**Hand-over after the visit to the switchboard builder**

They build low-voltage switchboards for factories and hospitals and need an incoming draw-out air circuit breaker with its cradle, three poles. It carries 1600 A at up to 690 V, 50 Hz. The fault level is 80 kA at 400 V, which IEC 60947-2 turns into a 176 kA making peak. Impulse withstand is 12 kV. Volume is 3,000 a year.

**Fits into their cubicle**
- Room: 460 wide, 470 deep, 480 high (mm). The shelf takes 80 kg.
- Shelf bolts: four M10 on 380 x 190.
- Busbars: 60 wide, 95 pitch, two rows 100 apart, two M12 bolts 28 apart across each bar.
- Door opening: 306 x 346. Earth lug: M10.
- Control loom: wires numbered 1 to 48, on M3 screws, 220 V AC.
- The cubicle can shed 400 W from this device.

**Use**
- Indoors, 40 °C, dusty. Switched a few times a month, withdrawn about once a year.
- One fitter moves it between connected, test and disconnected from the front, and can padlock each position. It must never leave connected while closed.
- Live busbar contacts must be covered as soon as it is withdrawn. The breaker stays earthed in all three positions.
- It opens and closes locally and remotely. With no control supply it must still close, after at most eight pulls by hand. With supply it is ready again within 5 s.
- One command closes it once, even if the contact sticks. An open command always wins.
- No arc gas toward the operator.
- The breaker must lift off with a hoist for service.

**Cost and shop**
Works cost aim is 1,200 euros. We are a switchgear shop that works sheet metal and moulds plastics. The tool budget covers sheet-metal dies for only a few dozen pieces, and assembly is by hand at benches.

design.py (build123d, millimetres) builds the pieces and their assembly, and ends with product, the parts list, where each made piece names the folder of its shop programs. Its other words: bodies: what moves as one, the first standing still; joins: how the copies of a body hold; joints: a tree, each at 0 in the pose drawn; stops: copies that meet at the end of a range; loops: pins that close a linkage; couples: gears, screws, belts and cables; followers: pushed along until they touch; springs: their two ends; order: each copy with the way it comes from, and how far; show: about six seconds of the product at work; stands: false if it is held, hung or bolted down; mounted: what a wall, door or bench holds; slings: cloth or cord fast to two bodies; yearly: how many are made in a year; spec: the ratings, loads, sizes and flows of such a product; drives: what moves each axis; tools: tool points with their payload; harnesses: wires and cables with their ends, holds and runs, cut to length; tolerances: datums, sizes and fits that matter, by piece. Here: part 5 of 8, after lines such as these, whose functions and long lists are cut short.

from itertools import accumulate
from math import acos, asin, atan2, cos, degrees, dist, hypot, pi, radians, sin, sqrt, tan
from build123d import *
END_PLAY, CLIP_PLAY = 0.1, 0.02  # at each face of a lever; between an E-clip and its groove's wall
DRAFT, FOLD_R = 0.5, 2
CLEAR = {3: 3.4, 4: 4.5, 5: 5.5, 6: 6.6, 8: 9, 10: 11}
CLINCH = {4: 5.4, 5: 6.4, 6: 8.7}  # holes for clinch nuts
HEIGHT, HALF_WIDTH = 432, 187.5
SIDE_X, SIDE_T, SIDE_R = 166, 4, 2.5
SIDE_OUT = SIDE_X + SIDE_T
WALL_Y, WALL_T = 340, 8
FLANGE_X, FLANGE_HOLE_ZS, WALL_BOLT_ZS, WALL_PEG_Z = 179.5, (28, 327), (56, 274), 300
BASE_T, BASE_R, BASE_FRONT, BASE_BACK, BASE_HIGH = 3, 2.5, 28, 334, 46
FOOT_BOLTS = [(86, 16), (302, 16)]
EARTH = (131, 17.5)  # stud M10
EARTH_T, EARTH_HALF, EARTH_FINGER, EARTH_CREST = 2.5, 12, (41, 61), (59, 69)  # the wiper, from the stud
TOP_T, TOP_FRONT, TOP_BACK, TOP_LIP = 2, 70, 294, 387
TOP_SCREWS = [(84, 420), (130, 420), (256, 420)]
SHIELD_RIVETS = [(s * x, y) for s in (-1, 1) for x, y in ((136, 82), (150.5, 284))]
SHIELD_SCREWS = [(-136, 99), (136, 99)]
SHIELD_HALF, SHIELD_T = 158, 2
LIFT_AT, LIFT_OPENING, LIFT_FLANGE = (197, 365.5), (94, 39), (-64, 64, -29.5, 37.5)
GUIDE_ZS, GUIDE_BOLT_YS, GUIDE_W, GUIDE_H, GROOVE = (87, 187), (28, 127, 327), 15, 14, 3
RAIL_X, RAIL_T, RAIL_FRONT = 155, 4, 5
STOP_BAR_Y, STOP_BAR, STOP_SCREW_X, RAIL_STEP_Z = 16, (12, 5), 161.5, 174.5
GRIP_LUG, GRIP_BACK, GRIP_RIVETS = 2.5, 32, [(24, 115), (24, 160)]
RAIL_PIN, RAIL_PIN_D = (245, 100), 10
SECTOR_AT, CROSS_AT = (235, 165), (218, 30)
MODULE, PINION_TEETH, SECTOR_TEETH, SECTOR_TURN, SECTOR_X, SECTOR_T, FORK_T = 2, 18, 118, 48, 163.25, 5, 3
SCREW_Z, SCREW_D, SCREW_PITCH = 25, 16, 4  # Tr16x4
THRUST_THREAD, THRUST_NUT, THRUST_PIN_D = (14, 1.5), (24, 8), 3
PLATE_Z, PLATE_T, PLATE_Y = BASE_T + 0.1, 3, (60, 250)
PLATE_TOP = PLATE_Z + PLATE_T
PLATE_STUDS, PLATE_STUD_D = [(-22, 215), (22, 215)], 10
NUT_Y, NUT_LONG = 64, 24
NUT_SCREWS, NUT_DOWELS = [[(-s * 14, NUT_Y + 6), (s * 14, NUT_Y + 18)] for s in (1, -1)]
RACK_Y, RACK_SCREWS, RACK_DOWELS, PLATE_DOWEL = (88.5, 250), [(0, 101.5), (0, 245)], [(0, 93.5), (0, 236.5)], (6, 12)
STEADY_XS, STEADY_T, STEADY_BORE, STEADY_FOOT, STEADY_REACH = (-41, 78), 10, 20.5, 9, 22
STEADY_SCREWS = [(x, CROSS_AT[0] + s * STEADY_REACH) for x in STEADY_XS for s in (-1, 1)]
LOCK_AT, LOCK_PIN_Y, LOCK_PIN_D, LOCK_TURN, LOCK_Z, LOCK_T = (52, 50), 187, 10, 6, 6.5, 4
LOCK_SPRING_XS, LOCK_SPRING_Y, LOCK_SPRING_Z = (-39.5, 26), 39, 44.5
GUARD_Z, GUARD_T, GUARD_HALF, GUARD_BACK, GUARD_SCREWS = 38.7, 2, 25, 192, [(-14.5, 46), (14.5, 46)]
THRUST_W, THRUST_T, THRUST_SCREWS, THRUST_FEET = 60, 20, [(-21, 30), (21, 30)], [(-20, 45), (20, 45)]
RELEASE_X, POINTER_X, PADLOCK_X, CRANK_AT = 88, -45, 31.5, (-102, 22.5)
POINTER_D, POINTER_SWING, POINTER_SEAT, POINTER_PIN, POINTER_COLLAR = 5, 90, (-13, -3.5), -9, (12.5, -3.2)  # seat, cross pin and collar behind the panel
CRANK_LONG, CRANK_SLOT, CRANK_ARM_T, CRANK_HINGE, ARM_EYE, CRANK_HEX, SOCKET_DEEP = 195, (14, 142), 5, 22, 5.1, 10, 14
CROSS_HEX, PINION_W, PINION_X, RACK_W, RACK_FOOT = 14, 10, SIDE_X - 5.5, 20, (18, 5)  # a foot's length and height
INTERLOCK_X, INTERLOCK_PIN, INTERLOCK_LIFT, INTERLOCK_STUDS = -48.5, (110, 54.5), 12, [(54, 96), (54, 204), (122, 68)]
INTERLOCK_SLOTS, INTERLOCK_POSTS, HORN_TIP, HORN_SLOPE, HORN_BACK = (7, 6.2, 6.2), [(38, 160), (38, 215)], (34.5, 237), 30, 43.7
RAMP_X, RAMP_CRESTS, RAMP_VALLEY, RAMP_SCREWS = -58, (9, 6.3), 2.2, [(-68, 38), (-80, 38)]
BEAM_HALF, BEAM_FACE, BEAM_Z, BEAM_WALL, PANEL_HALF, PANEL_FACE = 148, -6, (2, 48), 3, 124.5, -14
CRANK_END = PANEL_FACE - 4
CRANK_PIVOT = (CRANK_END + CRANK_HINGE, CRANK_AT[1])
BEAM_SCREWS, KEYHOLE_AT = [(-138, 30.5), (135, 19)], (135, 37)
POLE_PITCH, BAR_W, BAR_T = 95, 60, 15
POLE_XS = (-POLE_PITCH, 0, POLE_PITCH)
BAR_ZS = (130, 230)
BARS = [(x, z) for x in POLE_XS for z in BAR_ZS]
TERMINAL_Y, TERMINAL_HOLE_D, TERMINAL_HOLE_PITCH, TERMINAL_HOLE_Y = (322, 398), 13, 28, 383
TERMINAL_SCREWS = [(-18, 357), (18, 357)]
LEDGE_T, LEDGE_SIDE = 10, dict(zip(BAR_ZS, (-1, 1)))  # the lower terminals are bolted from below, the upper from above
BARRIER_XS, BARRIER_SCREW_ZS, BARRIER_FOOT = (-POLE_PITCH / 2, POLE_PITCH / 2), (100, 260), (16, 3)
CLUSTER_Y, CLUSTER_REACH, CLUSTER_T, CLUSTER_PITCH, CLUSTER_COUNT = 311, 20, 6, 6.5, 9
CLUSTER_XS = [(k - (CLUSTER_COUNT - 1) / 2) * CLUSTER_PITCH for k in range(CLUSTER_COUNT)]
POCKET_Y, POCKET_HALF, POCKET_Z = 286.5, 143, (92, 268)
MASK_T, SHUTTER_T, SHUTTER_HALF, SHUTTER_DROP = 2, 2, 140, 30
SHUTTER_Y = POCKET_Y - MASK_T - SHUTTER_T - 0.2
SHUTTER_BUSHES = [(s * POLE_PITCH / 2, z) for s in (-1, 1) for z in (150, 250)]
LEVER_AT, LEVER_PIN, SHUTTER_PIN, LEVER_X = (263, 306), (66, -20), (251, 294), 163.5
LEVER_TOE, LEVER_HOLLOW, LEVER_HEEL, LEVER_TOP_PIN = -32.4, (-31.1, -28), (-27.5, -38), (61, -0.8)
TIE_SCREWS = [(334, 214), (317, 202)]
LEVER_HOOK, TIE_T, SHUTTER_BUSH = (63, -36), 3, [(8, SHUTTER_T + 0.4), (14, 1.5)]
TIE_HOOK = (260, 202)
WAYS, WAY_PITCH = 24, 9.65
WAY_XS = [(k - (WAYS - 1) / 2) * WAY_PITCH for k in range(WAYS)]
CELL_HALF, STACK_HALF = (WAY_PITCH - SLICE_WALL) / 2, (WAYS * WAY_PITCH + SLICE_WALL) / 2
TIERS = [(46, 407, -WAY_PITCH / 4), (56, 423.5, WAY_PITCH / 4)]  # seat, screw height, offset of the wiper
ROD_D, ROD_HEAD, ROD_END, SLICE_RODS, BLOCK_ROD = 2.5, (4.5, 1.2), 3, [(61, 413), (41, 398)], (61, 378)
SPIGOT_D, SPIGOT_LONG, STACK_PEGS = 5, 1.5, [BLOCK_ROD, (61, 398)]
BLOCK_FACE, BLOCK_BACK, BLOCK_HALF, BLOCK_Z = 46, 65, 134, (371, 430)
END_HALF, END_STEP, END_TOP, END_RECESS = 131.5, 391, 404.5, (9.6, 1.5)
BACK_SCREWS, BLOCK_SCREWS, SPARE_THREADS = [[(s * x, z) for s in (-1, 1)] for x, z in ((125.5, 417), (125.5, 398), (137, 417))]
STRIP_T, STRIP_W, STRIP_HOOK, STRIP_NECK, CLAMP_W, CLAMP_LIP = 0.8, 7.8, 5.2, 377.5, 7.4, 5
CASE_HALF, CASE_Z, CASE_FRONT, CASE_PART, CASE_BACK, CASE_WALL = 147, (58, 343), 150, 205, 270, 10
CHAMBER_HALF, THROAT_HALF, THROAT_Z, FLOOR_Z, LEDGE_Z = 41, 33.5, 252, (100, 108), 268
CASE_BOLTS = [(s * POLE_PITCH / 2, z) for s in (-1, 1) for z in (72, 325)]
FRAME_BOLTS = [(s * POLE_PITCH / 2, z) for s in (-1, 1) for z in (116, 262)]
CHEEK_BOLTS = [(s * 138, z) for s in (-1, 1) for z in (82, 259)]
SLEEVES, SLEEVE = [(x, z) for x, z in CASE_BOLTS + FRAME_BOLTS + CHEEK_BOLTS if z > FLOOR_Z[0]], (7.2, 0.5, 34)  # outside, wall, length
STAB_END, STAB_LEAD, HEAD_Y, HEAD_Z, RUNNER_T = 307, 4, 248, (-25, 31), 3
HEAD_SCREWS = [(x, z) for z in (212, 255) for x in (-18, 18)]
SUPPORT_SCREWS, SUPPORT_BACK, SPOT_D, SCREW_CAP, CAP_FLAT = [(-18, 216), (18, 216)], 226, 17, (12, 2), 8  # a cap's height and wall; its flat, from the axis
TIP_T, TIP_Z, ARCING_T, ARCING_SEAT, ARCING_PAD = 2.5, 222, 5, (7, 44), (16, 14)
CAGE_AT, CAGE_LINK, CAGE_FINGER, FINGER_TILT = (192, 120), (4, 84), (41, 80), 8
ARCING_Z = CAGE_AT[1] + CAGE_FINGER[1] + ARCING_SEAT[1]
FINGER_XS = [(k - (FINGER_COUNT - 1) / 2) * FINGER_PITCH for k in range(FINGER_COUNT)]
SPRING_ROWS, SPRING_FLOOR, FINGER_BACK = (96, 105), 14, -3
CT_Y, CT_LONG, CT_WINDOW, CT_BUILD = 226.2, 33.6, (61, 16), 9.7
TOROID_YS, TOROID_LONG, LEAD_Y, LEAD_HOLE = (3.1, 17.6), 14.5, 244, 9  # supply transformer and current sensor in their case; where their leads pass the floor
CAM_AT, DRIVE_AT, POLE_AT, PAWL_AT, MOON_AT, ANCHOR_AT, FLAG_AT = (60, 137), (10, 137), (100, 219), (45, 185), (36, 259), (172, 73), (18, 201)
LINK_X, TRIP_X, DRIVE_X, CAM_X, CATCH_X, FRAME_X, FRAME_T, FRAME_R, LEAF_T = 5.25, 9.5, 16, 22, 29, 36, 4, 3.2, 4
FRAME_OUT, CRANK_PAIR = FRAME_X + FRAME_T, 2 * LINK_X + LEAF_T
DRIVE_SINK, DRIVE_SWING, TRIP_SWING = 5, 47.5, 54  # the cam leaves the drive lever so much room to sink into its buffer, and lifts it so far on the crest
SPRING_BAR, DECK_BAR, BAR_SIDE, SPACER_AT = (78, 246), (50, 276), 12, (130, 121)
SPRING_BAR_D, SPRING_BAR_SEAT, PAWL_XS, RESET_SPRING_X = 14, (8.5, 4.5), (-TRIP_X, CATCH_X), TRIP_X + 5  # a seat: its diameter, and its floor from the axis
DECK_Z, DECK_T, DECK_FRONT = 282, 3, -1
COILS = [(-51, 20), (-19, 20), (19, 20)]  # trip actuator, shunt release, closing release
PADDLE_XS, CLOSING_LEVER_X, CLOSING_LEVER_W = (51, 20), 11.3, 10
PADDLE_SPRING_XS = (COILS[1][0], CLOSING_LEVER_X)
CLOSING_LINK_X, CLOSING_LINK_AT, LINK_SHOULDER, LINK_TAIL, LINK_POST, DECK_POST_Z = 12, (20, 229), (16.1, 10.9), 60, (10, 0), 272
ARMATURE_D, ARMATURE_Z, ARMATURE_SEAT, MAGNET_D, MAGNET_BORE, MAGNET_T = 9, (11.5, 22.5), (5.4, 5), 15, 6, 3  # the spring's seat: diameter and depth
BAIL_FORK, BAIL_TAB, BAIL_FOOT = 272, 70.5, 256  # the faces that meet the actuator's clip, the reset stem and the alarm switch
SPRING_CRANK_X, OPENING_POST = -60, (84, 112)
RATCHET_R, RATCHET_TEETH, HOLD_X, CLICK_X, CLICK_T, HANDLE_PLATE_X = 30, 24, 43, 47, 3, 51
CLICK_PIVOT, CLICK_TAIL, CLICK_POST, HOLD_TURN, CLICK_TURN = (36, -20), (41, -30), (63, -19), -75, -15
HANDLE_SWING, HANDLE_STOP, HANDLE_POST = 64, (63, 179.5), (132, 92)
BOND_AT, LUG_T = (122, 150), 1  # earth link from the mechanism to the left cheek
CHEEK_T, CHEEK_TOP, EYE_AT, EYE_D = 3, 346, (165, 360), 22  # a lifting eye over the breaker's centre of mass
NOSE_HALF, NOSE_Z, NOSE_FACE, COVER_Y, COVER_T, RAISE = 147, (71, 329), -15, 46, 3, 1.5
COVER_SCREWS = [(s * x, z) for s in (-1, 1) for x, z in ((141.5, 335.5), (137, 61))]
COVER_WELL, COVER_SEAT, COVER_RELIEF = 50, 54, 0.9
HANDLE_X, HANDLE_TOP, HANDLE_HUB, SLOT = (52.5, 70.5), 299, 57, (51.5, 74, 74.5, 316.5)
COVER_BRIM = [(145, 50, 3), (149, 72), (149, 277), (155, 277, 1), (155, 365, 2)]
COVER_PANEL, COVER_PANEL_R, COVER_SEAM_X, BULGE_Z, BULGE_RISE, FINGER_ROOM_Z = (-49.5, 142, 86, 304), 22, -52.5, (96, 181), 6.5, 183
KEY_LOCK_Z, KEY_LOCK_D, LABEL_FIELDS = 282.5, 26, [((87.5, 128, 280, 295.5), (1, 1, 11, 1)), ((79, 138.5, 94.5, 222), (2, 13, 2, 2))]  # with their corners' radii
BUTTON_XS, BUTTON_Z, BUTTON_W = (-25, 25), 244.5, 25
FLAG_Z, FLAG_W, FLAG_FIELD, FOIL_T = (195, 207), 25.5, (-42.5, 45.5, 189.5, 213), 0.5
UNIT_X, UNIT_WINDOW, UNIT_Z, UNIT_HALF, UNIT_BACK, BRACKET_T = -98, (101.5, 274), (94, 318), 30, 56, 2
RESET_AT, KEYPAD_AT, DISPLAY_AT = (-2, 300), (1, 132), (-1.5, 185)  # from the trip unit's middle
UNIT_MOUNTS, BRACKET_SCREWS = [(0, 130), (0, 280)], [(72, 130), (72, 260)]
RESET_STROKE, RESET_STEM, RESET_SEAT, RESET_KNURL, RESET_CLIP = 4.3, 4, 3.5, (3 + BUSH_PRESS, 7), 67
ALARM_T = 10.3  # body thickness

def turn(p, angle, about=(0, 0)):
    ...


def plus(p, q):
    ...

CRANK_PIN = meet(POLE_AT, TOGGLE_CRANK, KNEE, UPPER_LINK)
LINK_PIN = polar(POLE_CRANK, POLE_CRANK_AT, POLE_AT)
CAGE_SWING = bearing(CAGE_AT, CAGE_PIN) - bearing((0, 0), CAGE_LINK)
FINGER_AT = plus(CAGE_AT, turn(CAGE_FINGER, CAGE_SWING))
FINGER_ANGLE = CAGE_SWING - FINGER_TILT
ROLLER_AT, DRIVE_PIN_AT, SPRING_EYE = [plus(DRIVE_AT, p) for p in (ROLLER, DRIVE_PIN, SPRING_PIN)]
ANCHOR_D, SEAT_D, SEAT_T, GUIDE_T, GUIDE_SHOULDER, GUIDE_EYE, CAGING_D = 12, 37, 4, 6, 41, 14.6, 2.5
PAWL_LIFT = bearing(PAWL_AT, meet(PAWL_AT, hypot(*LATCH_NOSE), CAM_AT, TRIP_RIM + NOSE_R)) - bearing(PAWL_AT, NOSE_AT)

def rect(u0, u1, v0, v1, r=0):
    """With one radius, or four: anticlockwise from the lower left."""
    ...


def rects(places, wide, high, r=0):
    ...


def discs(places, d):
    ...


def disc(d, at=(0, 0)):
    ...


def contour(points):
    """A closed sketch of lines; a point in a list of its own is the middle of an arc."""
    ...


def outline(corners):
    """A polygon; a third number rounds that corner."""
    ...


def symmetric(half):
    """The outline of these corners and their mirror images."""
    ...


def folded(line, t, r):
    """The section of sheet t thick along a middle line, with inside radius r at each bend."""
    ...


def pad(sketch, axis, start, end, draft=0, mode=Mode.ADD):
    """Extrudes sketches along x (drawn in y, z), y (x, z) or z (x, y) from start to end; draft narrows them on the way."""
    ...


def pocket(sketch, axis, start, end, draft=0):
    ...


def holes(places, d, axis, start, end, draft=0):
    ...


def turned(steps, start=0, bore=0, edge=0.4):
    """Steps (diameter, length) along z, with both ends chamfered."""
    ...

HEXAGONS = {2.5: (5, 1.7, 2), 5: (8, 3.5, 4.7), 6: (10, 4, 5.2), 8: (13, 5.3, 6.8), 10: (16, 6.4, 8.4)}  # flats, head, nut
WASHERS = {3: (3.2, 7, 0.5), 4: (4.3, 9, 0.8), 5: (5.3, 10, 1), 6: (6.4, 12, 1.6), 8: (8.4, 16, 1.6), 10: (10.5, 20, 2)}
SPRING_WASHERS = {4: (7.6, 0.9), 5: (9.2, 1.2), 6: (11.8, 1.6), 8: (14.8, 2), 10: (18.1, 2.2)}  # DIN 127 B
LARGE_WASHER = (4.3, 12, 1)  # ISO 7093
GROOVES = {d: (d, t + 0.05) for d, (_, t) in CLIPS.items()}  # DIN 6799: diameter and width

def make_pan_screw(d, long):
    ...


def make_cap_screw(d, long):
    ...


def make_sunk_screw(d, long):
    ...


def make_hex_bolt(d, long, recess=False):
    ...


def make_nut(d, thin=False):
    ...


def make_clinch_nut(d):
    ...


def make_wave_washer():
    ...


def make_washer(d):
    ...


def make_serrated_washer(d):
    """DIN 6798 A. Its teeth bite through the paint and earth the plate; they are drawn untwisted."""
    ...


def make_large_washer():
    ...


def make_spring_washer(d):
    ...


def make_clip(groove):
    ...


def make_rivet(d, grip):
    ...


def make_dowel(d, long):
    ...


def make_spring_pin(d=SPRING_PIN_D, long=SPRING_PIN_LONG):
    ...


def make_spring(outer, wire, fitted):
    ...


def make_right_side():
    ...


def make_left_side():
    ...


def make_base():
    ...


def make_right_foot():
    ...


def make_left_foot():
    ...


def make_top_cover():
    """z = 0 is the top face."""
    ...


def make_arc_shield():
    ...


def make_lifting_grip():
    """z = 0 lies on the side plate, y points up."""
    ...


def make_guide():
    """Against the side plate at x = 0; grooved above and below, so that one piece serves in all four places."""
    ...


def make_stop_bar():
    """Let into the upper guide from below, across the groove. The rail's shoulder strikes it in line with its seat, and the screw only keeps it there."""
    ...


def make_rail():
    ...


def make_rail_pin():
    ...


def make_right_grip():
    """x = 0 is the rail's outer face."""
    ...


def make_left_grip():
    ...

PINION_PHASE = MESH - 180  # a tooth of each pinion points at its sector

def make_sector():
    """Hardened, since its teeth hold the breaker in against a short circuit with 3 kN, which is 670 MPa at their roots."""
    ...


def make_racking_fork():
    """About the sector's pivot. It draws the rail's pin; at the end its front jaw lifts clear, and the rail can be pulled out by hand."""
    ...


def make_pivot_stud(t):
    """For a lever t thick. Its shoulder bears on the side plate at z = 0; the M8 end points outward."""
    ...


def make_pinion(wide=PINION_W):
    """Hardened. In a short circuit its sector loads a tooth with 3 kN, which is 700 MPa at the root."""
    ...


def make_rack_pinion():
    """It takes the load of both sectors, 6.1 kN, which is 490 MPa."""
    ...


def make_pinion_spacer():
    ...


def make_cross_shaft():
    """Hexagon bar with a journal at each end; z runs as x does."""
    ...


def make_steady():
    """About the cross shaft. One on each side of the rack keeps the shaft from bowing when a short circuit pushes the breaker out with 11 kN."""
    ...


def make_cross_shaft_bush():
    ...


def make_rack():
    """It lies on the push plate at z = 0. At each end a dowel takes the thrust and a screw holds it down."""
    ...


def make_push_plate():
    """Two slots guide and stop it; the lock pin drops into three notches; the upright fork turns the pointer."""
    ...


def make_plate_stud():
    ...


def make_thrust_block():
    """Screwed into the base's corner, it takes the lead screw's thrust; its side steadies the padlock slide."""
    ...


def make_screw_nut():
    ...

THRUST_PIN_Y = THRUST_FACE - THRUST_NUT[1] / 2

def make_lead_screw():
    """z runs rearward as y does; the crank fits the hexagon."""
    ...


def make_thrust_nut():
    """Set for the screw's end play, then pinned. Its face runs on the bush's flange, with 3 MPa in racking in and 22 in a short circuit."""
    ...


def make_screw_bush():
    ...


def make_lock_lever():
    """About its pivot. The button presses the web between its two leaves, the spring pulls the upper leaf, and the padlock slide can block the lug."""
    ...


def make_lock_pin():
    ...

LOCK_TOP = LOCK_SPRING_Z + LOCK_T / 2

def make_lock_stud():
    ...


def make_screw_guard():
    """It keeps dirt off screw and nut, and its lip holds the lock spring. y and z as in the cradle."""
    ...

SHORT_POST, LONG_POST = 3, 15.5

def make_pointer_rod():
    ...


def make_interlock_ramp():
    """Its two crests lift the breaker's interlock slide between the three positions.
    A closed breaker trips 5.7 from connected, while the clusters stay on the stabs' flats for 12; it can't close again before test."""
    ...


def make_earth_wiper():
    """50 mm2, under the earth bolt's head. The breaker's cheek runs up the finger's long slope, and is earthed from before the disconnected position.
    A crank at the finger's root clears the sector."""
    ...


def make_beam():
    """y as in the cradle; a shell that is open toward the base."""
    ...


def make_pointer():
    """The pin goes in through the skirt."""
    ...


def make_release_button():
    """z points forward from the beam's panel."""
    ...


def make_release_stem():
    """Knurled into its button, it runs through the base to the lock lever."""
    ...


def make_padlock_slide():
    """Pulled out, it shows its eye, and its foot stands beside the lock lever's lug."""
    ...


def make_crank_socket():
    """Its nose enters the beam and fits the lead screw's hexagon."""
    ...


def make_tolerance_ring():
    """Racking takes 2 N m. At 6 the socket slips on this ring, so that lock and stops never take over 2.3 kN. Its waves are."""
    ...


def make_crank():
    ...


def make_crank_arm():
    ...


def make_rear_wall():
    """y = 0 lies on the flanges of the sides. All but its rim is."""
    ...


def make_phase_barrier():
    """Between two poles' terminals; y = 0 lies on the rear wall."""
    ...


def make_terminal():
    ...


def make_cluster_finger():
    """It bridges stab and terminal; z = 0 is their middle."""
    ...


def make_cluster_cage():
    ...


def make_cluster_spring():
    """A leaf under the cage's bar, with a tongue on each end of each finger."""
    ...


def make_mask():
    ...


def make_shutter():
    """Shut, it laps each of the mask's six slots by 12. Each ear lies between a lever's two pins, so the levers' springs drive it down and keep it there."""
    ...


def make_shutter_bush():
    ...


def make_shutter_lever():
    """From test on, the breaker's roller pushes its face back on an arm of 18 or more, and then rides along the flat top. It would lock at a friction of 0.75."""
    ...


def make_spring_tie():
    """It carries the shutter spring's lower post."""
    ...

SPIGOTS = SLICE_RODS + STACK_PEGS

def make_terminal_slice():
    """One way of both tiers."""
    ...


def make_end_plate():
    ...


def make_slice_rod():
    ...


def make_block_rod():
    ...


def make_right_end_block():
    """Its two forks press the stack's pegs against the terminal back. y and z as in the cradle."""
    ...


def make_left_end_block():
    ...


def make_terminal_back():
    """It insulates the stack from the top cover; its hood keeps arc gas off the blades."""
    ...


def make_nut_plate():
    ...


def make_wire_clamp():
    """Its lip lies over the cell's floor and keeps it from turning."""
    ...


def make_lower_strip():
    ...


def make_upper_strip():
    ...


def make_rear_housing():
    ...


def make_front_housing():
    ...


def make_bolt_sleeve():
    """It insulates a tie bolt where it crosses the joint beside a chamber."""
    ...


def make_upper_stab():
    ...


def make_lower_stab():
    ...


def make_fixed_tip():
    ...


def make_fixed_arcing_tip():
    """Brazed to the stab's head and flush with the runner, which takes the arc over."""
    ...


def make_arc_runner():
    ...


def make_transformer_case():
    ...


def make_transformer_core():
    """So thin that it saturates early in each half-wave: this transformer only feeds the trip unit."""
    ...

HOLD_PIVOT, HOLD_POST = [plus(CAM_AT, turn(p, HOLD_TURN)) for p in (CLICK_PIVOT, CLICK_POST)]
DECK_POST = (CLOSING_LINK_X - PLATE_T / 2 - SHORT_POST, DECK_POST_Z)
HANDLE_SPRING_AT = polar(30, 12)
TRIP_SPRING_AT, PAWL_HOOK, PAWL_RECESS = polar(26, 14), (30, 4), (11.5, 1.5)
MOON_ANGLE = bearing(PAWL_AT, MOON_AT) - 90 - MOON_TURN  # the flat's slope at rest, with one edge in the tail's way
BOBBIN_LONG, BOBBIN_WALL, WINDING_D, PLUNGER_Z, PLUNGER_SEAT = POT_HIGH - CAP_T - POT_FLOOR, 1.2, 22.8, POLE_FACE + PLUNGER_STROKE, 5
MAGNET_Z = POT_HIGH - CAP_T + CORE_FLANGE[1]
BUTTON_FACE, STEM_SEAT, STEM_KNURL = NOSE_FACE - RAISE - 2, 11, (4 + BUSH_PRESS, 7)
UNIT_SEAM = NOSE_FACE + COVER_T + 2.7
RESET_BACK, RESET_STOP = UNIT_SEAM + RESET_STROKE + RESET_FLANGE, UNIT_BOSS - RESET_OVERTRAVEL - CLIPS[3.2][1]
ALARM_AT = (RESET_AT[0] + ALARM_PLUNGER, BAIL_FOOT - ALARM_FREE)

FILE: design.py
def make_reset_stem():
    """Knurled into its button, it runs through board and case to the bail. Its front clip stops on the case once the bail has sprung the armature home."""
    groove = GROOVES[3.2]
    with BuildPart() as piece:
        turned([(RESET_STEM, BAIL_TAB - RESET_CLIP - 0.6), groove, (RESET_STEM, RESET_CLIP - RESET_STOP - groove[1]), groove,
                (RESET_STEM, RESET_STOP - RESET_BACK + RESET_SEAT - 0.05), RESET_KNURL], RESET_BACK - BAIL_TAB, edge=0)
        fillet(piece.edges().sort_by(Axis.Z)[0], 1.5)
        chamfer(piece.edges().sort_by(Axis.Z)[-1], 0.4)
    return piece.part


def make_unit_bracket():
    h = BRACKET_T / 2
    x, y = h - CASE_HALF, UNIT_BACK + h
    with BuildPart() as piece:
        pad(folded([(x, 80), (x, y), (UNIT_X + 20, y)], BRACKET_T, 1.5), "z", 118, 289)
        pocket([*discs([(UNIT_X + u, z) for u, z in UNIT_MOUNTS], CLEAR[4]), rect(x + 12, UNIT_X + UNIT_HALF, 200, 271, 3)], "y", UNIT_BACK, y + h)
        holes(BRACKET_SCREWS, CLINCH[4], "x", -CASE_HALF, x + h)
        pocket(rect(68, 90, 150, 248, 3), "x", -CASE_HALF, x + h)
    return piece.part


# ================================================================ Front cover: y and z as in the cradle
FLAG_WINDOWS = [rect(x - FLAG_W / 2, x + FLAG_W / 2, *FLAG_Z, 0.6) for x in BUTTON_XS]

def make_front_cover():
    (z0, z1), (s0, s1, low, high), face, t = NOSE_Z, SLOT, NOSE_FACE - RAISE, COVER_T
    (foot, top), seam, r = BULGE_Z, COVER_SEAM_X, COVER_PANEL_R
    bulge = lambda back, inset: Pos(face + back, 0) * contour([(1, foot + inset), (0, foot + inset), [(-BULGE_RISE, (foot + top) / 2)], (0, top - inset), (1, top - inset)])
    within = lambda sides, inset, radii: rect(*[v + s * inset for v, s in zip(sides, (1, -1, 1, -1))], radii)
    buttons = [(x, BUTTON_Z) for x in BUTTON_XS]
    with BuildPart() as piece:
        pad(symmetric(COVER_BRIM), "y", COVER_Y + t, COVER_Y, 1)
        pad(rect(-NOSE_HALF, NOSE_HALF, z0, z1, 4), "y", COVER_Y, NOSE_FACE, DRAFT)
        fillet(piece.faces().sort_by(Axis.Y)[0].edges(), 1.5)
        pad(rect(*COVER_PANEL, (0, r, r, 0)), "y", NOSE_FACE, face, 35)
        pad(bulge(0, 0), "x", COVER_PANEL[0] + RAISE, s0 + 1)
        pocket(rect(t - NOSE_HALF, NOSE_HALF - t, z0 + t, z1 - t, 1.5), "y", COVER_Y + t, NOSE_FACE + t, 1)
        pocket(within(COVER_PANEL, t, (2, r - t, r - t, 2)) - within(FLAG_FIELD, -1.2, 5), "y", NOSE_FACE + t, face + t, 10)
        pocket(bulge(t, 2), "x", COVER_PANEL[0] + RAISE + t, s0 - t)
        pocket(rect(-FRAME_OUT - 4, FRAME_OUT + 4, z0 + t - COVER_RELIEF, foot, 1.5), "y", COVER_Y + t, NOSE_FACE + t - COVER_RELIEF, 1)  # room for the frame plates' noses
        pocket(Pos(seam, NOSE_FACE) * outline([(-2.5, -0.1), (-1, 1.2), (1, 1.2), (2.5, -0.1)]), "z", z0 - 1, z1 + 1)
        # Trough for the handle
        pad(rect(s0 - 2.2, s1 + 2.2, z0 + 1, high + 2.5), "y", face + t, 4, DRAFT)
        pad(rect(s0 - 2, s1 + 2, z0 + 1.2, high + 2.3), "y", 4, 6, DRAFT)
        pad(rect(s1 - 0.3, s1 + 2, z0 + 1.2, 190), "y", 6, COVER_Y - 2, DRAFT)
        pocket(rect(s0, s1, low, high, 3), "y", face - 8, 3.5, DRAFT)
        pocket(rect(s0 + 0.3, HANDLE_X[1] + 0.7, low + 3, HANDLE_TOP + 1.5), "y", 3.5, 6, DRAFT)
        pocket(rect(s0 - 3, s1 + 3, FINGER_ROOM_Z, high + 3, 6), "y", face, NOSE_FACE + 1.6, 44)
        # Trip unit's window and reset
        pocket(rect(UNIT_X - 28, UNIT_X + 28, UNIT_WINDOW[0] - 3.2, UNIT_WINDOW[1] + 3.2, 3), "y", NOSE_FACE, NOSE_FACE + 1, 35)
        pocket([rect(UNIT_X - 25, UNIT_X + 25, *UNIT_WINDOW, 0.8), *rects([(UNIT_X + RESET_AT[0], RESET_AT[1])], 18.5, 12.5, 3)], "y", NOSE_FACE, NOSE_FACE + t, 2)
        # Buttons, flags, knock-out for a key lock, fields for two labels
        pad(rects(buttons, BUTTON_W + 5, BUTTON_W + 5, 7), "y", face + t, -8, 1)
        pocket(rects(buttons, BUTTON_W + 0.8, BUTTON_W + 0.8, 4.9), "y", face, -8, DRAFT)
        pocket(rects(buttons, BUTTON_W + 2.8, BUTTON_W + 2.8, 5.9), "y", face, face + 1.5, 40)
        pocket(rect(*FLAG_FIELD, 4), "y", face, face + 2, 25)
        pocket(FLAG_WINDOWS, "y", face, NOSE_FACE + t, 1)
        pocket([Pos(BUTTON_XS[0], KEY_LOCK_Z) * (disc(KEY_LOCK_D) - disc(KEY_LOCK_D - 1.4)), *[rect(*sides, radii) for sides, radii in LABEL_FIELDS]], "y", face, face + 0.5)
        # Screw wells
        pad(discs(COVER_SCREWS, 18), "y", COVER_Y + t, COVER_SEAT, 1)
        holes(COVER_SCREWS, 14, "y", COVER_Y, COVER_WELL, 2)
        holes(COVER_SCREWS, CLEAR[5], "y", COVER_Y, COVER_SEAT)
    return piece.part


def flag_foil(windows=()):
    x0, x1, z0, z1 = FLAG_FIELD
    with BuildPart() as piece:
        pad(rect(x0 + 1.2, x1 - 1.2, z0 + 1.2, z1 - 1.2, 3) - windows, "z", 0, FOIL_T)
    return piece.part


def make_flag_pane():
    return flag_foil()


def make_flag_bezel():
    return flag_foil(FLAG_WINDOWS)


# ================================================================ Placing
def at(x, p, angle=0):
    """A flat piece in the layer x, with its origin at p = (y, z)."""
    return Pos(x, *p) * Rot(angle, 0, 0)


def across(x, p, way=1, angle=0):
    """The piece's z along x, at p = (y, z)."""
    return at(x, p, angle) * Plane((0, 0, 0), (0, way, 0), (way, 0, 0)).location


def along(y, p, way=-1, angle=0):
    """The piece's z along y, at p = (x, z)."""
    return Plane((p[0], y, p[1]), (-way, 0, 0), (0, way, 0)).location * Rot(0, 0, angle)


def upright(z, p, way=1):
    return Pos(*p, z) * Rot(90 - 90 * way, 0, 0)


def under_poles(x, y):
    """The piece's z points down from the drafted floor of the pole housing."""
    end, lean = (CASE_BACK, DRAFT) if y > CASE_PART else (CASE_FRONT, -DRAFT)
    return Pos(x, end, FLOOR_Z[0]) * Rot(lean, 0, 0) * upright(0, (0, y - end), -1)


def hooked(p, q, a, b):
    """The ends of a spring's coils, whose hooks reach a and b further to p and q."""
    way = (Vector(q) - Vector(p)).normalized()
    return tuple(Vector(p) + way * a), tuple(Vector(q) - way * b)


SIDES, PHASES = (-1, 1), "ABC"
HANDS = {-1: "left", 1: "right"}
COIL_Z, COIL_NAMES = DECK_Z + DECK_T, ("actuator", "shunt plunger", "closing plunger")
on_cam = lambda x, p, angle=0: (x, *plus(CAM_AT, turn(p, angle)))
on_cage = lambda x, p: (x, *plus(CAGE_AT, turn(p, CAGE_SWING)))
finger_body = lambda phase, u: f"fingers {phase}" if u else f"arcing finger {phase}"
UNIT_MOUNT = Pos(UNIT_X + UNIT_HALF, UNIT_SEAM, 0) * Rot(0, 0, DRAFT) * across(0, (57, 112))  # a tie mount on the trip unit's side
RESET_X, ALARM_PLACE = UNIT_X + RESET_AT[0], along(UNIT_BACK, plus((UNIT_X, 0), ALARM_AT), 1)
ALARM_TOP = (RESET_X, UNIT_BACK + ALARM_T / 2, BAIL_FOOT)
SHUTTER_POSTS = [(SIDE_X - TIE_T, TIE_HOOK), (LEVER_X - LEAF_T / 2, plus(LEVER_AT, LEVER_HOOK))]  # on the inner faces of tie and lever
SEAT_Y = SPRING_BAR[0] - SPRING_BAR_SEAT[1]
PADDLE_BACK = MOON_AT[0] + 7 / cos(radians(MOON_ANGLE)) + (MOON_AT[1] - SPRING_BAR[1] - 4) * tan(radians(MOON_ANGLE))

# Coil springs: outside diameter, wire, and for each copy its two bodies and two ends. Drawn as tubes without their hooks
SPRINGS = {
    "Closing spring": (36, 4.5, [("spring seat", "spring guide", *hooked((0, *ANCHOR_AT), (0, *SPRING_EYE), ANCHOR_D / 2 + SEAT_T, GUIDE_SHOULDER + SEAT_T))]),
    "Opening spring": (16, 2, [("breaker", "pole shaft", *hooked((-FRAME_OUT - 9, *OPENING_POST), (-FRAME_OUT - 9, *LINK_PIN), 5, 5))]),
    "Trip lever spring": (5.6, 0.8, [("breaker", "trip lever", *hooked((s * RESET_SPRING_X, *SPACER_AT), on_cam(s * RESET_SPRING_X, TRIP_SPRING_AT, TRIP_SWING), 6, 3)) for s in (1, -1)]),
    "Trip pawl spring": (4.2, 0.6, [("breaker", "trip pawl", *hooked((-TRIP_X, *SPACER_AT), (-TRIP_X, *plus(PAWL_AT, turn(PAWL_HOOK, PAWL_LIFT))), 6, 6))]),
    "Closing pawl spring": (4.2, 0.6, [("breaker", "closing pawl", *hooked((CATCH_X, *SPACER_AT), (CATCH_X, *plus(PAWL_AT, PAWL_HOOK)), 6, 6))]),
    "Paddle spring": (8, 0.5, [("breaker", body, (x, SEAT_Y, SPRING_BAR[1]), (x, PADDLE_BACK, SPRING_BAR[1])) for body, x in zip(("trip shaft", "closing shaft"), PADDLE_SPRING_XS)]),
    "Closing link spring": (4, 0.4, [("breaker", "closing link", *hooked((DECK_POST[0], DECK_FRONT + DECK_T + SHORT_POST, DECK_POST_Z), (DECK_POST[0], *plus(CLOSING_LINK_AT, LINK_POST)), 5, 3))]),
    "Click spring": (4, 0.4, [(on, body, *hooked(on_cam(x, CLICK_POST, a), on_cam(x, CLICK_TAIL, a), 3, 4))
                              for on, body, x, a in (("breaker", "holding click", HOLD_X, HOLD_TURN), ("handle", "driving click", CLICK_X - 0.5, CLICK_TURN))]),
    "Handle spring": (5.6, 0.8, [("breaker", "handle", *hooked((HANDLE_X[0] + 3, *HANDLE_POST), on_cam(HANDLE_X[0] + 3, HANDLE_SPRING_AT), 3, 3))]),
    "Interlock spring": (4, 0.5, [("breaker", "interlock", *hooked((-FRAME_OUT - SHORT_POST, *INTERLOCK_POSTS[0]), (INTERLOCK_X + PLATE_T / 2 + SHORT_POST, *INTERLOCK_POSTS[1]), 3, 3))]),
    "Lock spring": (5.6, 0.8, [("frame", "lock lever", *hooked(*[(x, LOCK_SPRING_Y, LOCK_SPRING_Z) for x in LOCK_SPRING_XS], 3.6, 5.2))]),
    "Shutter spring": (4.6, 0.6, [(f"{HANDS[s]} lever", "frame", *hooked(*[(s * (x - SHORT_POST), *p) for x, p in reversed(SHUTTER_POSTS)], 4, 4)) for s in SIDES]),
    "Contact spring": (6, 1, [(f"cage {n}", finger_body(n, u), on_cage(x + u, (SPRING_FLOOR, z)), on_cage(x + u, (CAGE_FINGER[0] + FINGER_BACK, z)))
                              for n, x in zip(PHASES, POLE_XS) for u in FINGER_XS for z in SPRING_ROWS]),
    "Button spring": (9, 0.6, [("breaker", body, (x, DECK_FRONT, BUTTON_Z), (x, BUTTON_FACE + 3, BUTTON_Z)) for body, x in zip(("open button", "close button"), BUTTON_XS)]),
    "Plunger spring": (5.4, 0.4, [("breaker", body, (*p, COIL_Z + PLUNGER_SEAT), (*p, COIL_Z + PLUNGER_Z)) for body, p in zip(COIL_NAMES[1:], COILS[1:])]),
    "Actuator spring": (5, 0.7, [("breaker", "actuator", *[(*COILS[0], COIL_Z + z) for z in (MAGNET_Z + MAGNET_T, ARMATURE_Z[1] - ARMATURE_SEAT[1])])]),
    "Reset spring": (6, 0.4, [("breaker", "reset button", *[(RESET_X, y, RESET_AT[1]) for y in (UNIT_BACK, RESET_CLIP)])]),
}


def springs(name):
    outer, wire, copies = SPRINGS[name]
    spring = make_spring(outer, wire, round(dist(*copies[0][2:]), 1))
    return [Plane(p, z_dir=Vector(q) - Vector(p)).location * spring for _, _, p, q in copies]


def placed(piece, places):
    return [place * piece for place in places]


if __name__ == "__main__":
    fingers = [at(x + u, FINGER_AT, FINGER_ANGLE) for x in POLE_XS for u in FINGER_XS]
    mains, arcing = [[at(x + u, FINGER_AT, FINGER_ANGLE) for x in POLE_XS for u in FINGER_XS if bool(u) == main] for main in (True, False)]
    clusters = [Pos(x, CLUSTER_Y, z) * Rot(0, a, 0) for x, z in BARS for a in (0, 180)]
    transformers, supplies, sensors = [[Pos(x, CT_Y + y, BAR_ZS[0]) for x in POLE_XS] for y in (0, *TOROID_YS)]
    coils = [upright(COIL_Z, p) * Rot(0, 0, a) for p, a in zip(COILS, (180, 0, 0))]
    paddles = [at(x, MOON_AT, MOON_ANGLE) for x in (-PADDLE_XS[0], -PADDLE_XS[1], CLOSING_LEVER_X)]
    link_face = CLOSING_LINK_X - PLATE_T / 2
    toggle_pins = [(-CRANK_PAIR / 2, CRANK_PIN), (link_face, CLOSING_LINK_AT)]
    posts = [across(TRIP_X + LEAF_T / 2, on_cam(0, TRIP_SPRING_AT, TRIP_SWING)[1:]), across(FRAME_OUT, HOLD_POST),
             across(HANDLE_PLATE_X - PLATE_T / 2, on_cam(0, CLICK_POST, CLICK_TURN)[1:], -1), across(HANDLE_X[0], plus(CAM_AT, HANDLE_SPRING_AT)),
             across(-TRIP_X - LEAF_T / 2, on_cam(0, TRIP_SPRING_AT, TRIP_SWING)[1:], -1),
             across(-FRAME_OUT, INTERLOCK_POSTS[0], -1), across(INTERLOCK_X + PLATE_T / 2, INTERLOCK_POSTS[1]),
             across(link_face, plus(CLOSING_LINK_AT, LINK_POST), -1), along(DECK_FRONT + DECK_T, DECK_POST, 1),
             *[across(s * x, p, -s) for s in SIDES for x, p in SHUTTER_POSTS]]
    outside = lambda places, x, angle=0: [across(s * x, p, s, angle) for s in SIDES for p in places]
    inside = lambda places, x: [across(s * x, p, -s) for s in SIDES for p in places]
    guide_bolts = [(y, z) for z in GUIDE_ZS for y in GUIDE_BOLT_YS]
    wall_bolts = [(s * FLANGE_X, z) for s in SIDES for z in WALL_BOLT_ZS]
    on_poles = lambda places: [(x + u, v) for x in POLE_XS for u, v in places]
    ledges = [upright(z + LEDGE_SIDE[z] * (BAR_T / 2 + LEDGE_T - 1), (x + u, y), LEDGE_SIDE[z]) for x, z in BARS for u, y in TERMINAL_SCREWS]
    heads, floors = [along(CASE_BACK, p, 1) for p in on_poles(HEAD_SCREWS)], [upright(FLOOR_Z[0] + 0.5, p, -1) for p in on_poles(SUPPORT_SCREWS)]
    backs, fronts = [along(CASE_BACK, p, 1) for p in CASE_BOLTS + FRAME_BOLTS], [along(CASE_FRONT, p, -1, 30) for p in CASE_BOLTS + CHEEK_BOLTS]
    on_washers = lambda places: [place * Pos(0, 0, WASHERS[6][2]) for place in places]
    on_both = lambda places: [place * Pos(0, 0, SPRING_WASHERS[6][1]) for place in on_washers(places)]
    bonds = [across(-FRAME_OUT - LUG_T, BOND_AT, -1), across(LUG_T - CASE_HALF, BOND_AT)]
    earth = [across(-x, EARTH, -1) for x in accumulate((SIDE_OUT, WASHERS[10][2], HEXAGONS[10][2], WASHERS[10][2], WASHERS[10][2], SPRING_WASHERS[10][1]))]
    on_unit = lambda places: [(UNIT_X + u, v) for u, v in places]
    assembly = Compound(children=[
        Pos(0, 0, 0) * make_base(),  # Base-1
        Pos(-SIDE_X, 0, 0) * make_left_side(),  # Left side-1
        Pos(SIDE_X, 0, 0) * make_right_side(),  # Right side-1
        Pos(-SIDE_OUT, 0, 0) * make_left_foot(),  # Left foot-1
        Pos(SIDE_OUT, 0, 0) * make_right_foot(),  # Right foot-1
        *placed(make_spring_washer(6), outside(FOOT_BOLTS, SIDE_OUT + BASE_T)),  # Foot lock washer
        *placed(make_hex_bolt(6, 16), outside(FOOT_BOLTS, SIDE_OUT + BASE_T + SPRING_WASHERS[6][1])),  # Foot bolt
        *placed(make_clinch_nut(6), inside(FOOT_BOLTS, SIDE_X - BASE_T)),  # Foot nut
        at(BASE_T - SIDE_X, EARTH) * make_earth_wiper(),  # Earth wiper-1
        across(BASE_T + EARTH_T - SIDE_X, EARTH) * make_hex_bolt(10, 40),  # Earth bolt-1
        earth[0] * make_serrated_washer(10),  # Bonding washer-1
        *placed(make_washer(10), earth[2:4]),  # Earth washer
        earth[4] * make_spring_washer(10),  # Earth lock washer-1
        *placed(make_nut(10), [earth[1], earth[5]]),  # Earth nut
        Pos(0, 0, HEIGHT) * make_top_cover(),  # Top cover-1
        *placed(make_clinch_nut(5), inside(TOP_SCREWS, SIDE_X - TOP_T)),  # Top nut
        *placed(make_clinch_nut(4), [along(TOP_FRONT + TOP_T, p, 1) for p in BACK_SCREWS]),  # Back nut
        *placed(make_serrated_washer(5), outside(TOP_SCREWS, SIDE_OUT)),  # Top washer
        *placed(make_spring_washer(5), outside(TOP_SCREWS, SIDE_OUT + WASHERS[5][2])),  # Top lock washer
        *placed(make_pan_screw(5, 10), outside(TOP_SCREWS, SIDE_OUT + WASHERS[5][2] + SPRING_WASHERS[5][1])),  # Top screw
        Pos(0, 0, HEIGHT - TOP_T - SHIELD_T) * make_arc_shield(),  # Arc shield-1
        *placed(make_rivet(4, TOP_T + SHIELD_T), [upright(HEIGHT, p) for p in SHIELD_RIVETS]),  # Shield rivet
        *placed(make_pan_screw(5, 10), [upright(HEIGHT - TOP_T - SHIELD_T, p, -1) for p in SHIELD_SCREWS]),  # Shield screw
        *placed(make_lifting_grip(), outside([LIFT_AT], SIDE_OUT)),  # Lifting grip
        *placed(make_guide(), [Pos(s * SIDE_X, 0, z) * Rot(0, 90 - 90 * s, 0) for s in SIDES for z in GUIDE_ZS]),  # Guide
        *placed(make_washer(6), outside(guide_bolts, SIDE_OUT)),  # Guide washer
        *placed(make_spring_washer(6), on_washers(outside(guide_bolts, SIDE_OUT))),  # Guide lock washer
        *placed(make_hex_bolt(6, 20), on_both(outside(guide_bolts, SIDE_OUT))),  # Guide bolt
        *placed(make_stop_bar(), [Pos(s * STOP_SCREW_X, STOP_BAR_Y, GUIDE_ZS[1] - GUIDE_H / 2 + GROOVE - STOP_BAR[1] / 2) * Rot(0, 90 - 90 * s, 0) for s in SIDES]),  # Stop bar
        *placed(make_pan_screw(4, 12), [upright(GUIDE_ZS[1] + GUIDE_H / 2 - GROOVE, (s * STOP_SCREW_X, STOP_BAR_Y)) for s in SIDES]),  # Stop screw
        *placed(make_rail(), [Pos(s * RAIL_X, 0, 0) for s in SIDES]),  # Rail
        *placed(make_rail_pin(), outside([RAIL_PIN], RAIL_X + RAIL_T / 2)),  # Rail pin
        Pos(-RAIL_X - RAIL_T / 2, 0, 0) * make_left_grip(),  # Left grip-1
        Pos(RAIL_X + RAIL_T / 2, 0, 0) * make_right_grip(),  # Right grip-1
        *placed(make_rivet(4, RAIL_T + GRIP_LUG), outside(GRIP_RIVETS, RAIL_X + RAIL_T / 2 + GRIP_LUG)),  # Grip rivet
        *placed(make_sector(), [at(s * SECTOR_X, SECTOR_AT) for s in SIDES]),  # Sector
        *placed(make_racking_fork(), [at(s * (SECTOR_X - (SECTOR_T + FORK_T) / 2), SECTOR_AT) for s in SIDES]),  # Racking fork
        *placed(make_pivot_stud(SECTOR_T), outside([SECTOR_AT], SIDE_X, 90)),  # Sector stud
        *placed(make_pivot_stud(LEAF_T), outside([LEVER_AT], SIDE_X, 90)),  # Lever stud
        *placed(make_washer(8), outside([SECTOR_AT, LEVER_AT], SIDE_OUT)),  # Pivot washer
        *placed(make_spring_washer(8), outside([SECTOR_AT, LEVER_AT], SIDE_OUT + WASHERS[8][2])),  # Pivot lock washer
        *placed(make_nut(8), outside([SECTOR_AT, LEVER_AT], SIDE_OUT + WASHERS[8][2] + SPRING_WASHERS[8][1])),  # Pivot nut
        across(0, CROSS_AT, 1, PINION_PHASE) * make_cross_shaft(),  # Cross shaft-1
        *placed(make_pinion(), [across(s * PINION_X, CROSS_AT, 1, PINION_PHASE) for s in SIDES]),  # Pinion
        across(0, CROSS_AT, 1, PINION_PHASE) * make_rack_pinion(),  # Rack pinion-1
        *placed(make_pinion_spacer(), outside([CROSS_AT], 0)),  # Pinion spacer
        *placed(make_steady(), [at(x, CROSS_AT) for x in STEADY_XS]),  # Steady
        *placed(make_cap_screw(5, 12), [upright(BASE_T + STEADY_FOOT, p) for p in STEADY_SCREWS]),  # Steady screw
        *placed(make_cross_shaft_bush(), outside([CROSS_AT], SIDE_OUT)),  # Cross shaft bush
        Pos(0, 0, PLATE_Z) * make_push_plate(),  # Push plate-1
        *placed(make_plate_stud(), [upright(BASE_T, p) for p in PLATE_STUDS]),  # Plate stud
        Pos(0, 0, PLATE_TOP) * make_rack(),  # Rack-1
        *placed(make_pan_screw(4, 8), [upright(PLATE_TOP + RACK_FOOT[1], p) for p in RACK_SCREWS]),  # Rack screw
        Pos(0, NUT_Y, PLATE_TOP) * make_screw_nut(),  # Screw nut-1
        *placed(make_sunk_screw(4, 12), [upright(PLATE_Z, p, -1) for p in NUT_SCREWS]),  # Nut screw
        *placed(make_dowel(*PLATE_DOWEL), [upright(PLATE_Z, p) for p in RACK_DOWELS + NUT_DOWELS]),  # Plate dowel
        along(0, (0, SCREW_Z), 1) * make_lead_screw(),  # Lead screw-1
        Pos(0, 0, 0) * make_thrust_block(),  # Thrust block-1
        *placed(make_pan_screw(6, 12), [along(BASE_FRONT, p) for p in THRUST_SCREWS]),  # Thrust screw
        *placed(make_sunk_screw(4, 12), [upright(0, p, -1) for p in THRUST_FEET]),  # Base screw
        along(BASE_FRONT, (0, SCREW_Z), 1) * make_screw_bush(),  # Screw bush-1
        along(THRUST_PIN_Y, (0, SCREW_Z), 1) * make_thrust_nut(),  # Thrust nut-1
        Pos(0, THRUST_PIN_Y, SCREW_Z) * make_spring_pin(THRUST_PIN_D, THRUST_NUT[0]),  # Thrust pin-1
        upright(LOCK_Z, LOCK_AT) * make_lock_lever(),  # Lock lever-1
        upright(LOCK_Z, (LOCK_AT[0], LOCK_PIN_Y), -1) * make_lock_pin(),  # Lock pin-1
        upright(BASE_T, LOCK_AT) * make_lock_stud(),  # Lock stud-1
        upright(LOCK_TOP + END_PLAY + CLIP_PLAY, LOCK_AT) * make_clip(6),  # Lock clip-1
        Pos(0, 0, 0) * make_screw_guard(),  # Screw guard-1
        *placed(make_pan_screw(4, 8), [upright(GUARD_Z + GUARD_T, p) for p in GUARD_SCREWS]),  # Guard screw
        *springs("Lock spring"),  # Lock spring
        Pos(POINTER_X, 0, SCREW_Z) * make_pointer_rod(),  # Pointer rod-1
        along(PANEL_FACE, (POINTER_X, SCREW_Z), -1, -POINTER_SWING / 2) * make_pointer(),  # Pointer-1
        Pos(POINTER_X, PANEL_FACE - POINTER_PIN, SCREW_Z) * Rot(0, POINTER_SWING / 2, 0) * make_spring_pin(),  # Pointer pin-1
        along(PANEL_FACE, (RELEASE_X, SCREW_Z)) * make_release_button(),  # Release button-1
        along(PANEL_FACE, (RELEASE_X, SCREW_Z)) * make_release_stem(),  # Release stem-1
        Pos(PADLOCK_X, 0, 0) * make_padlock_slide(),  # Padlock slide-1
        Pos(RAMP_X, 0, 0) * make_interlock_ramp(),  # Interlock ramp-1
        *placed(make_pan_screw(4, 8), [along(BASE_FRONT, p) for p in RAMP_SCREWS]),  # Ramp screw
        Pos(0, 0, 0) * make_beam(),  # Beam-1
        *placed(make_pan_screw(4, 10), [along(BASE_FRONT - BEAM_WALL, p) for p in BEAM_SCREWS]),  # Beam screw
        along(CRANK_END, CRANK_AT) * make_crank(),  # Crank-1
        along(CRANK_END, CRANK_AT) * make_crank_socket(),  # Crank socket-1
        along(CRANK_END, CRANK_AT) * make_tolerance_ring(),  # Tolerance ring-1
        along(CRANK_PIVOT[0], CRANK_AT) * make_crank_arm(),  # Crank arm-1
        across(CRANK_AT[0] - 8, CRANK_PIVOT) * make_dowel(5, 16),  # Crank pin-1
        *placed(make_wave_washer(), [across(CRANK_AT[0] + s * CRANK_ARM_T / 2, CRANK_PIVOT, s) for s in SIDES]),  # Crank washer
        Pos(0, WALL_Y, 0) * make_rear_wall(),  # Rear wall-1
        *placed(make_spring_washer(8), [along(WALL_Y - SIDE_T, p) for p in wall_bolts]),  # Wall washer
        *placed(make_hex_bolt(8, 25, True), [along(WALL_Y - SIDE_T - SPRING_WASHERS[8][1], p, -1, 30) for p in wall_bolts]),  # Wall bolt
        *placed(make_washer(8), [along(WALL_Y + WALL_T, p, 1) for p in wall_bolts]),  # Nut washer
        *placed(make_nut(8), [along(WALL_Y + WALL_T + WASHERS[8][2], p, 1, 30) for p in wall_bolts]),  # Wall nut

        *placed(make_terminal(), [Pos(x, TERMINAL_Y[0], z) for x, z in BARS]),  # Terminal
        *placed(make_washer(6), ledges),  # Terminal washer
        *placed(make_spring_washer(6), on_washers(ledges)),  # Terminal lock washer
        *placed(make_cap_screw(6, 25), on_both(ledges)),  # Terminal bolt
        *placed(make_phase_barrier(), [Pos(x, WALL_Y + WALL_T, 0) for x in BARRIER_XS]),  # Phase barrier
        *placed(make_pan_screw(4.2, 16), [along(WALL_Y + WALL_T + BARRIER_FOOT[1], (x, z), 1) for x in BARRIER_XS for z in BARRIER_SCREW_ZS]),  # Barrier screw
        *placed(make_cluster_cage(), clusters[::2]),  # Cluster cage
        *placed(make_cluster_finger(), [place * Pos(u, 0, 0) for place in clusters for u in CLUSTER_XS]),  # Cluster finger
        *placed(make_cluster_spring(), clusters),  # Cluster spring
        Pos(0, POCKET_Y - MASK_T, 0) * make_mask(),  # Mask-1
        Pos(0, SHUTTER_Y, 0) * make_shutter(),  # Shutter-1
        *placed(make_shutter_bush(), [along(POCKET_Y - MASK_T, p) for p in SHUTTER_BUSHES]),  # Shutter bush
        *placed(make_pan_screw(4.2, 16), [along(POCKET_Y - MASK_T - sum(long for _, long in SHUTTER_BUSH), p) for p in SHUTTER_BUSHES]),  # Shutter screw
        *placed(make_shutter_lever(), [at(s * LEVER_X, LEVER_AT) for s in SIDES]),  # Shutter lever
        *placed(make_dowel(6, 10), [place for pin in (LEVER_PIN, LEVER_TOP_PIN) for place in outside([plus(LEVER_AT, pin)], LEVER_X - 8)]),  # Lever pin
        *placed(make_spring_tie(), [Pos(s * (SIDE_X - TIE_T / 2), 0, 0) for s in SIDES]),  # Spring tie
        *placed(make_pan_screw(4, 8), outside(TIE_SCREWS, SIDE_OUT)),  # Tie screw
        *springs("Shutter spring"),  # Shutter spring
        Pos(0, 0, 0) * make_terminal_back(),  # Terminal back-1
        *placed(make_terminal_slice(), [Pos(x, 0, 0) for x in WAY_XS]),  # Terminal slice
        Pos(WAY_XS[-1] + WAY_PITCH, 0, 0) * make_end_plate(),  # End plate-1
        Pos(0, 0, 0) * make_left_end_block(),  # Left end block-1
        Pos(0, 0, 0) * make_right_end_block(),  # Right end block-1
        *placed(make_slice_rod(), [across(-STACK_HALF - SPIGOT_LONG, p) for p in SLICE_RODS]),  # Slice rod
        across(-END_HALF, BLOCK_ROD) * make_block_rod(),  # Block rod-1
        *placed(make_nut(ROD_D), [across(x, p, 1, 30) for x, p in zip((STACK_HALF, STACK_HALF, END_HALF), SPIGOTS)]),  # Rod nut
        *placed(make_lower_strip(), [Pos(x, *TIERS[0][:2]) for x in WAY_XS]),  # Lower strip
        *placed(make_upper_strip(), [Pos(x, *TIERS[1][:2]) for x in WAY_XS]),  # Upper strip
        *placed(make_nut_plate(), [along(y + STRIP_T, (x, z), 1) for x in WAY_XS for y, z, _ in TIERS]),  # Nut plate
        *placed(make_wire_clamp(), [along(y, (x, z)) for y, z, _ in TIERS for x in WAY_XS]),  # Wire clamp
        *placed(make_pan_screw(3, 6), [along(y - STRIP_T, (x, z)) for y, z, _ in TIERS for x in WAY_XS]),  # Wire screw
        *placed(make_large_washer(), [along(BLOCK_BACK, p) for p in BACK_SCREWS]),  # Back washer
        *placed(make_pan_screw(4, 10), [along(BLOCK_BACK - LARGE_WASHER[2], p) for p in BACK_SCREWS]),  # Back screw
        *placed(make_washer(3), [along(BLOCK_FACE + END_RECESS[1], p) for p in BLOCK_SCREWS]),  # Block washer
        *placed(make_pan_screw(2.9, 9.5), [along(BLOCK_FACE + END_RECESS[1] - WASHERS[3][2], p) for p in BLOCK_SCREWS]),  # Block screw
        Pos(0, 0, 0) * make_rear_housing(),  # Rear housing-1
        Pos(0, 0, 0) * make_front_housing(),  # Front housing-1
        *placed(make_bolt_sleeve(), [along(CASE_PART, p) for p in SLEEVES]),  # Bolt sleeve
        *placed(make_washer(6), backs + fronts),  # Housing washer
        *placed(make_cap_screw(6, 130), on_washers(backs + fronts[4:])),  # Housing bolt
        *placed(make_nut(6), on_washers(fronts[:4]) + [along(CASE_BACK + CHEEK_T, p, 1, 30) for p in CHEEK_BOLTS]),  # Housing nut
        *placed(make_upper_stab(), [Pos(x, 0, BAR_ZS[1]) for x in POLE_XS]),  # Upper stab
        *placed(make_fixed_tip(), [Pos(x, HEAD_Y, TIP_Z) for x in POLE_XS]),  # Fixed tip
        *placed(make_fixed_arcing_tip(), [Pos(x, HEAD_Y, ARCING_Z) for x in POLE_XS]),  # Fixed arcing tip
        *placed(make_arc_runner(), [Pos(x, 0, 0) for x in POLE_XS]),  # Arc runner
        *placed(make_washer(6), heads),  # Stab washer
        *placed(make_spring_washer(6), on_washers(heads)),  # Stab lock washer
        *placed(make_cap_screw(6, 25), on_both(heads)),  # Stab screw
        *placed(make_lower_stab(), [Pos(x, 0, BAR_ZS[0]) for x in POLE_XS]),  # Lower stab
        *placed(make_transformer_case(), transformers),  # Transformer case
        *placed(make_transformer_core(), supplies),  # Transformer core
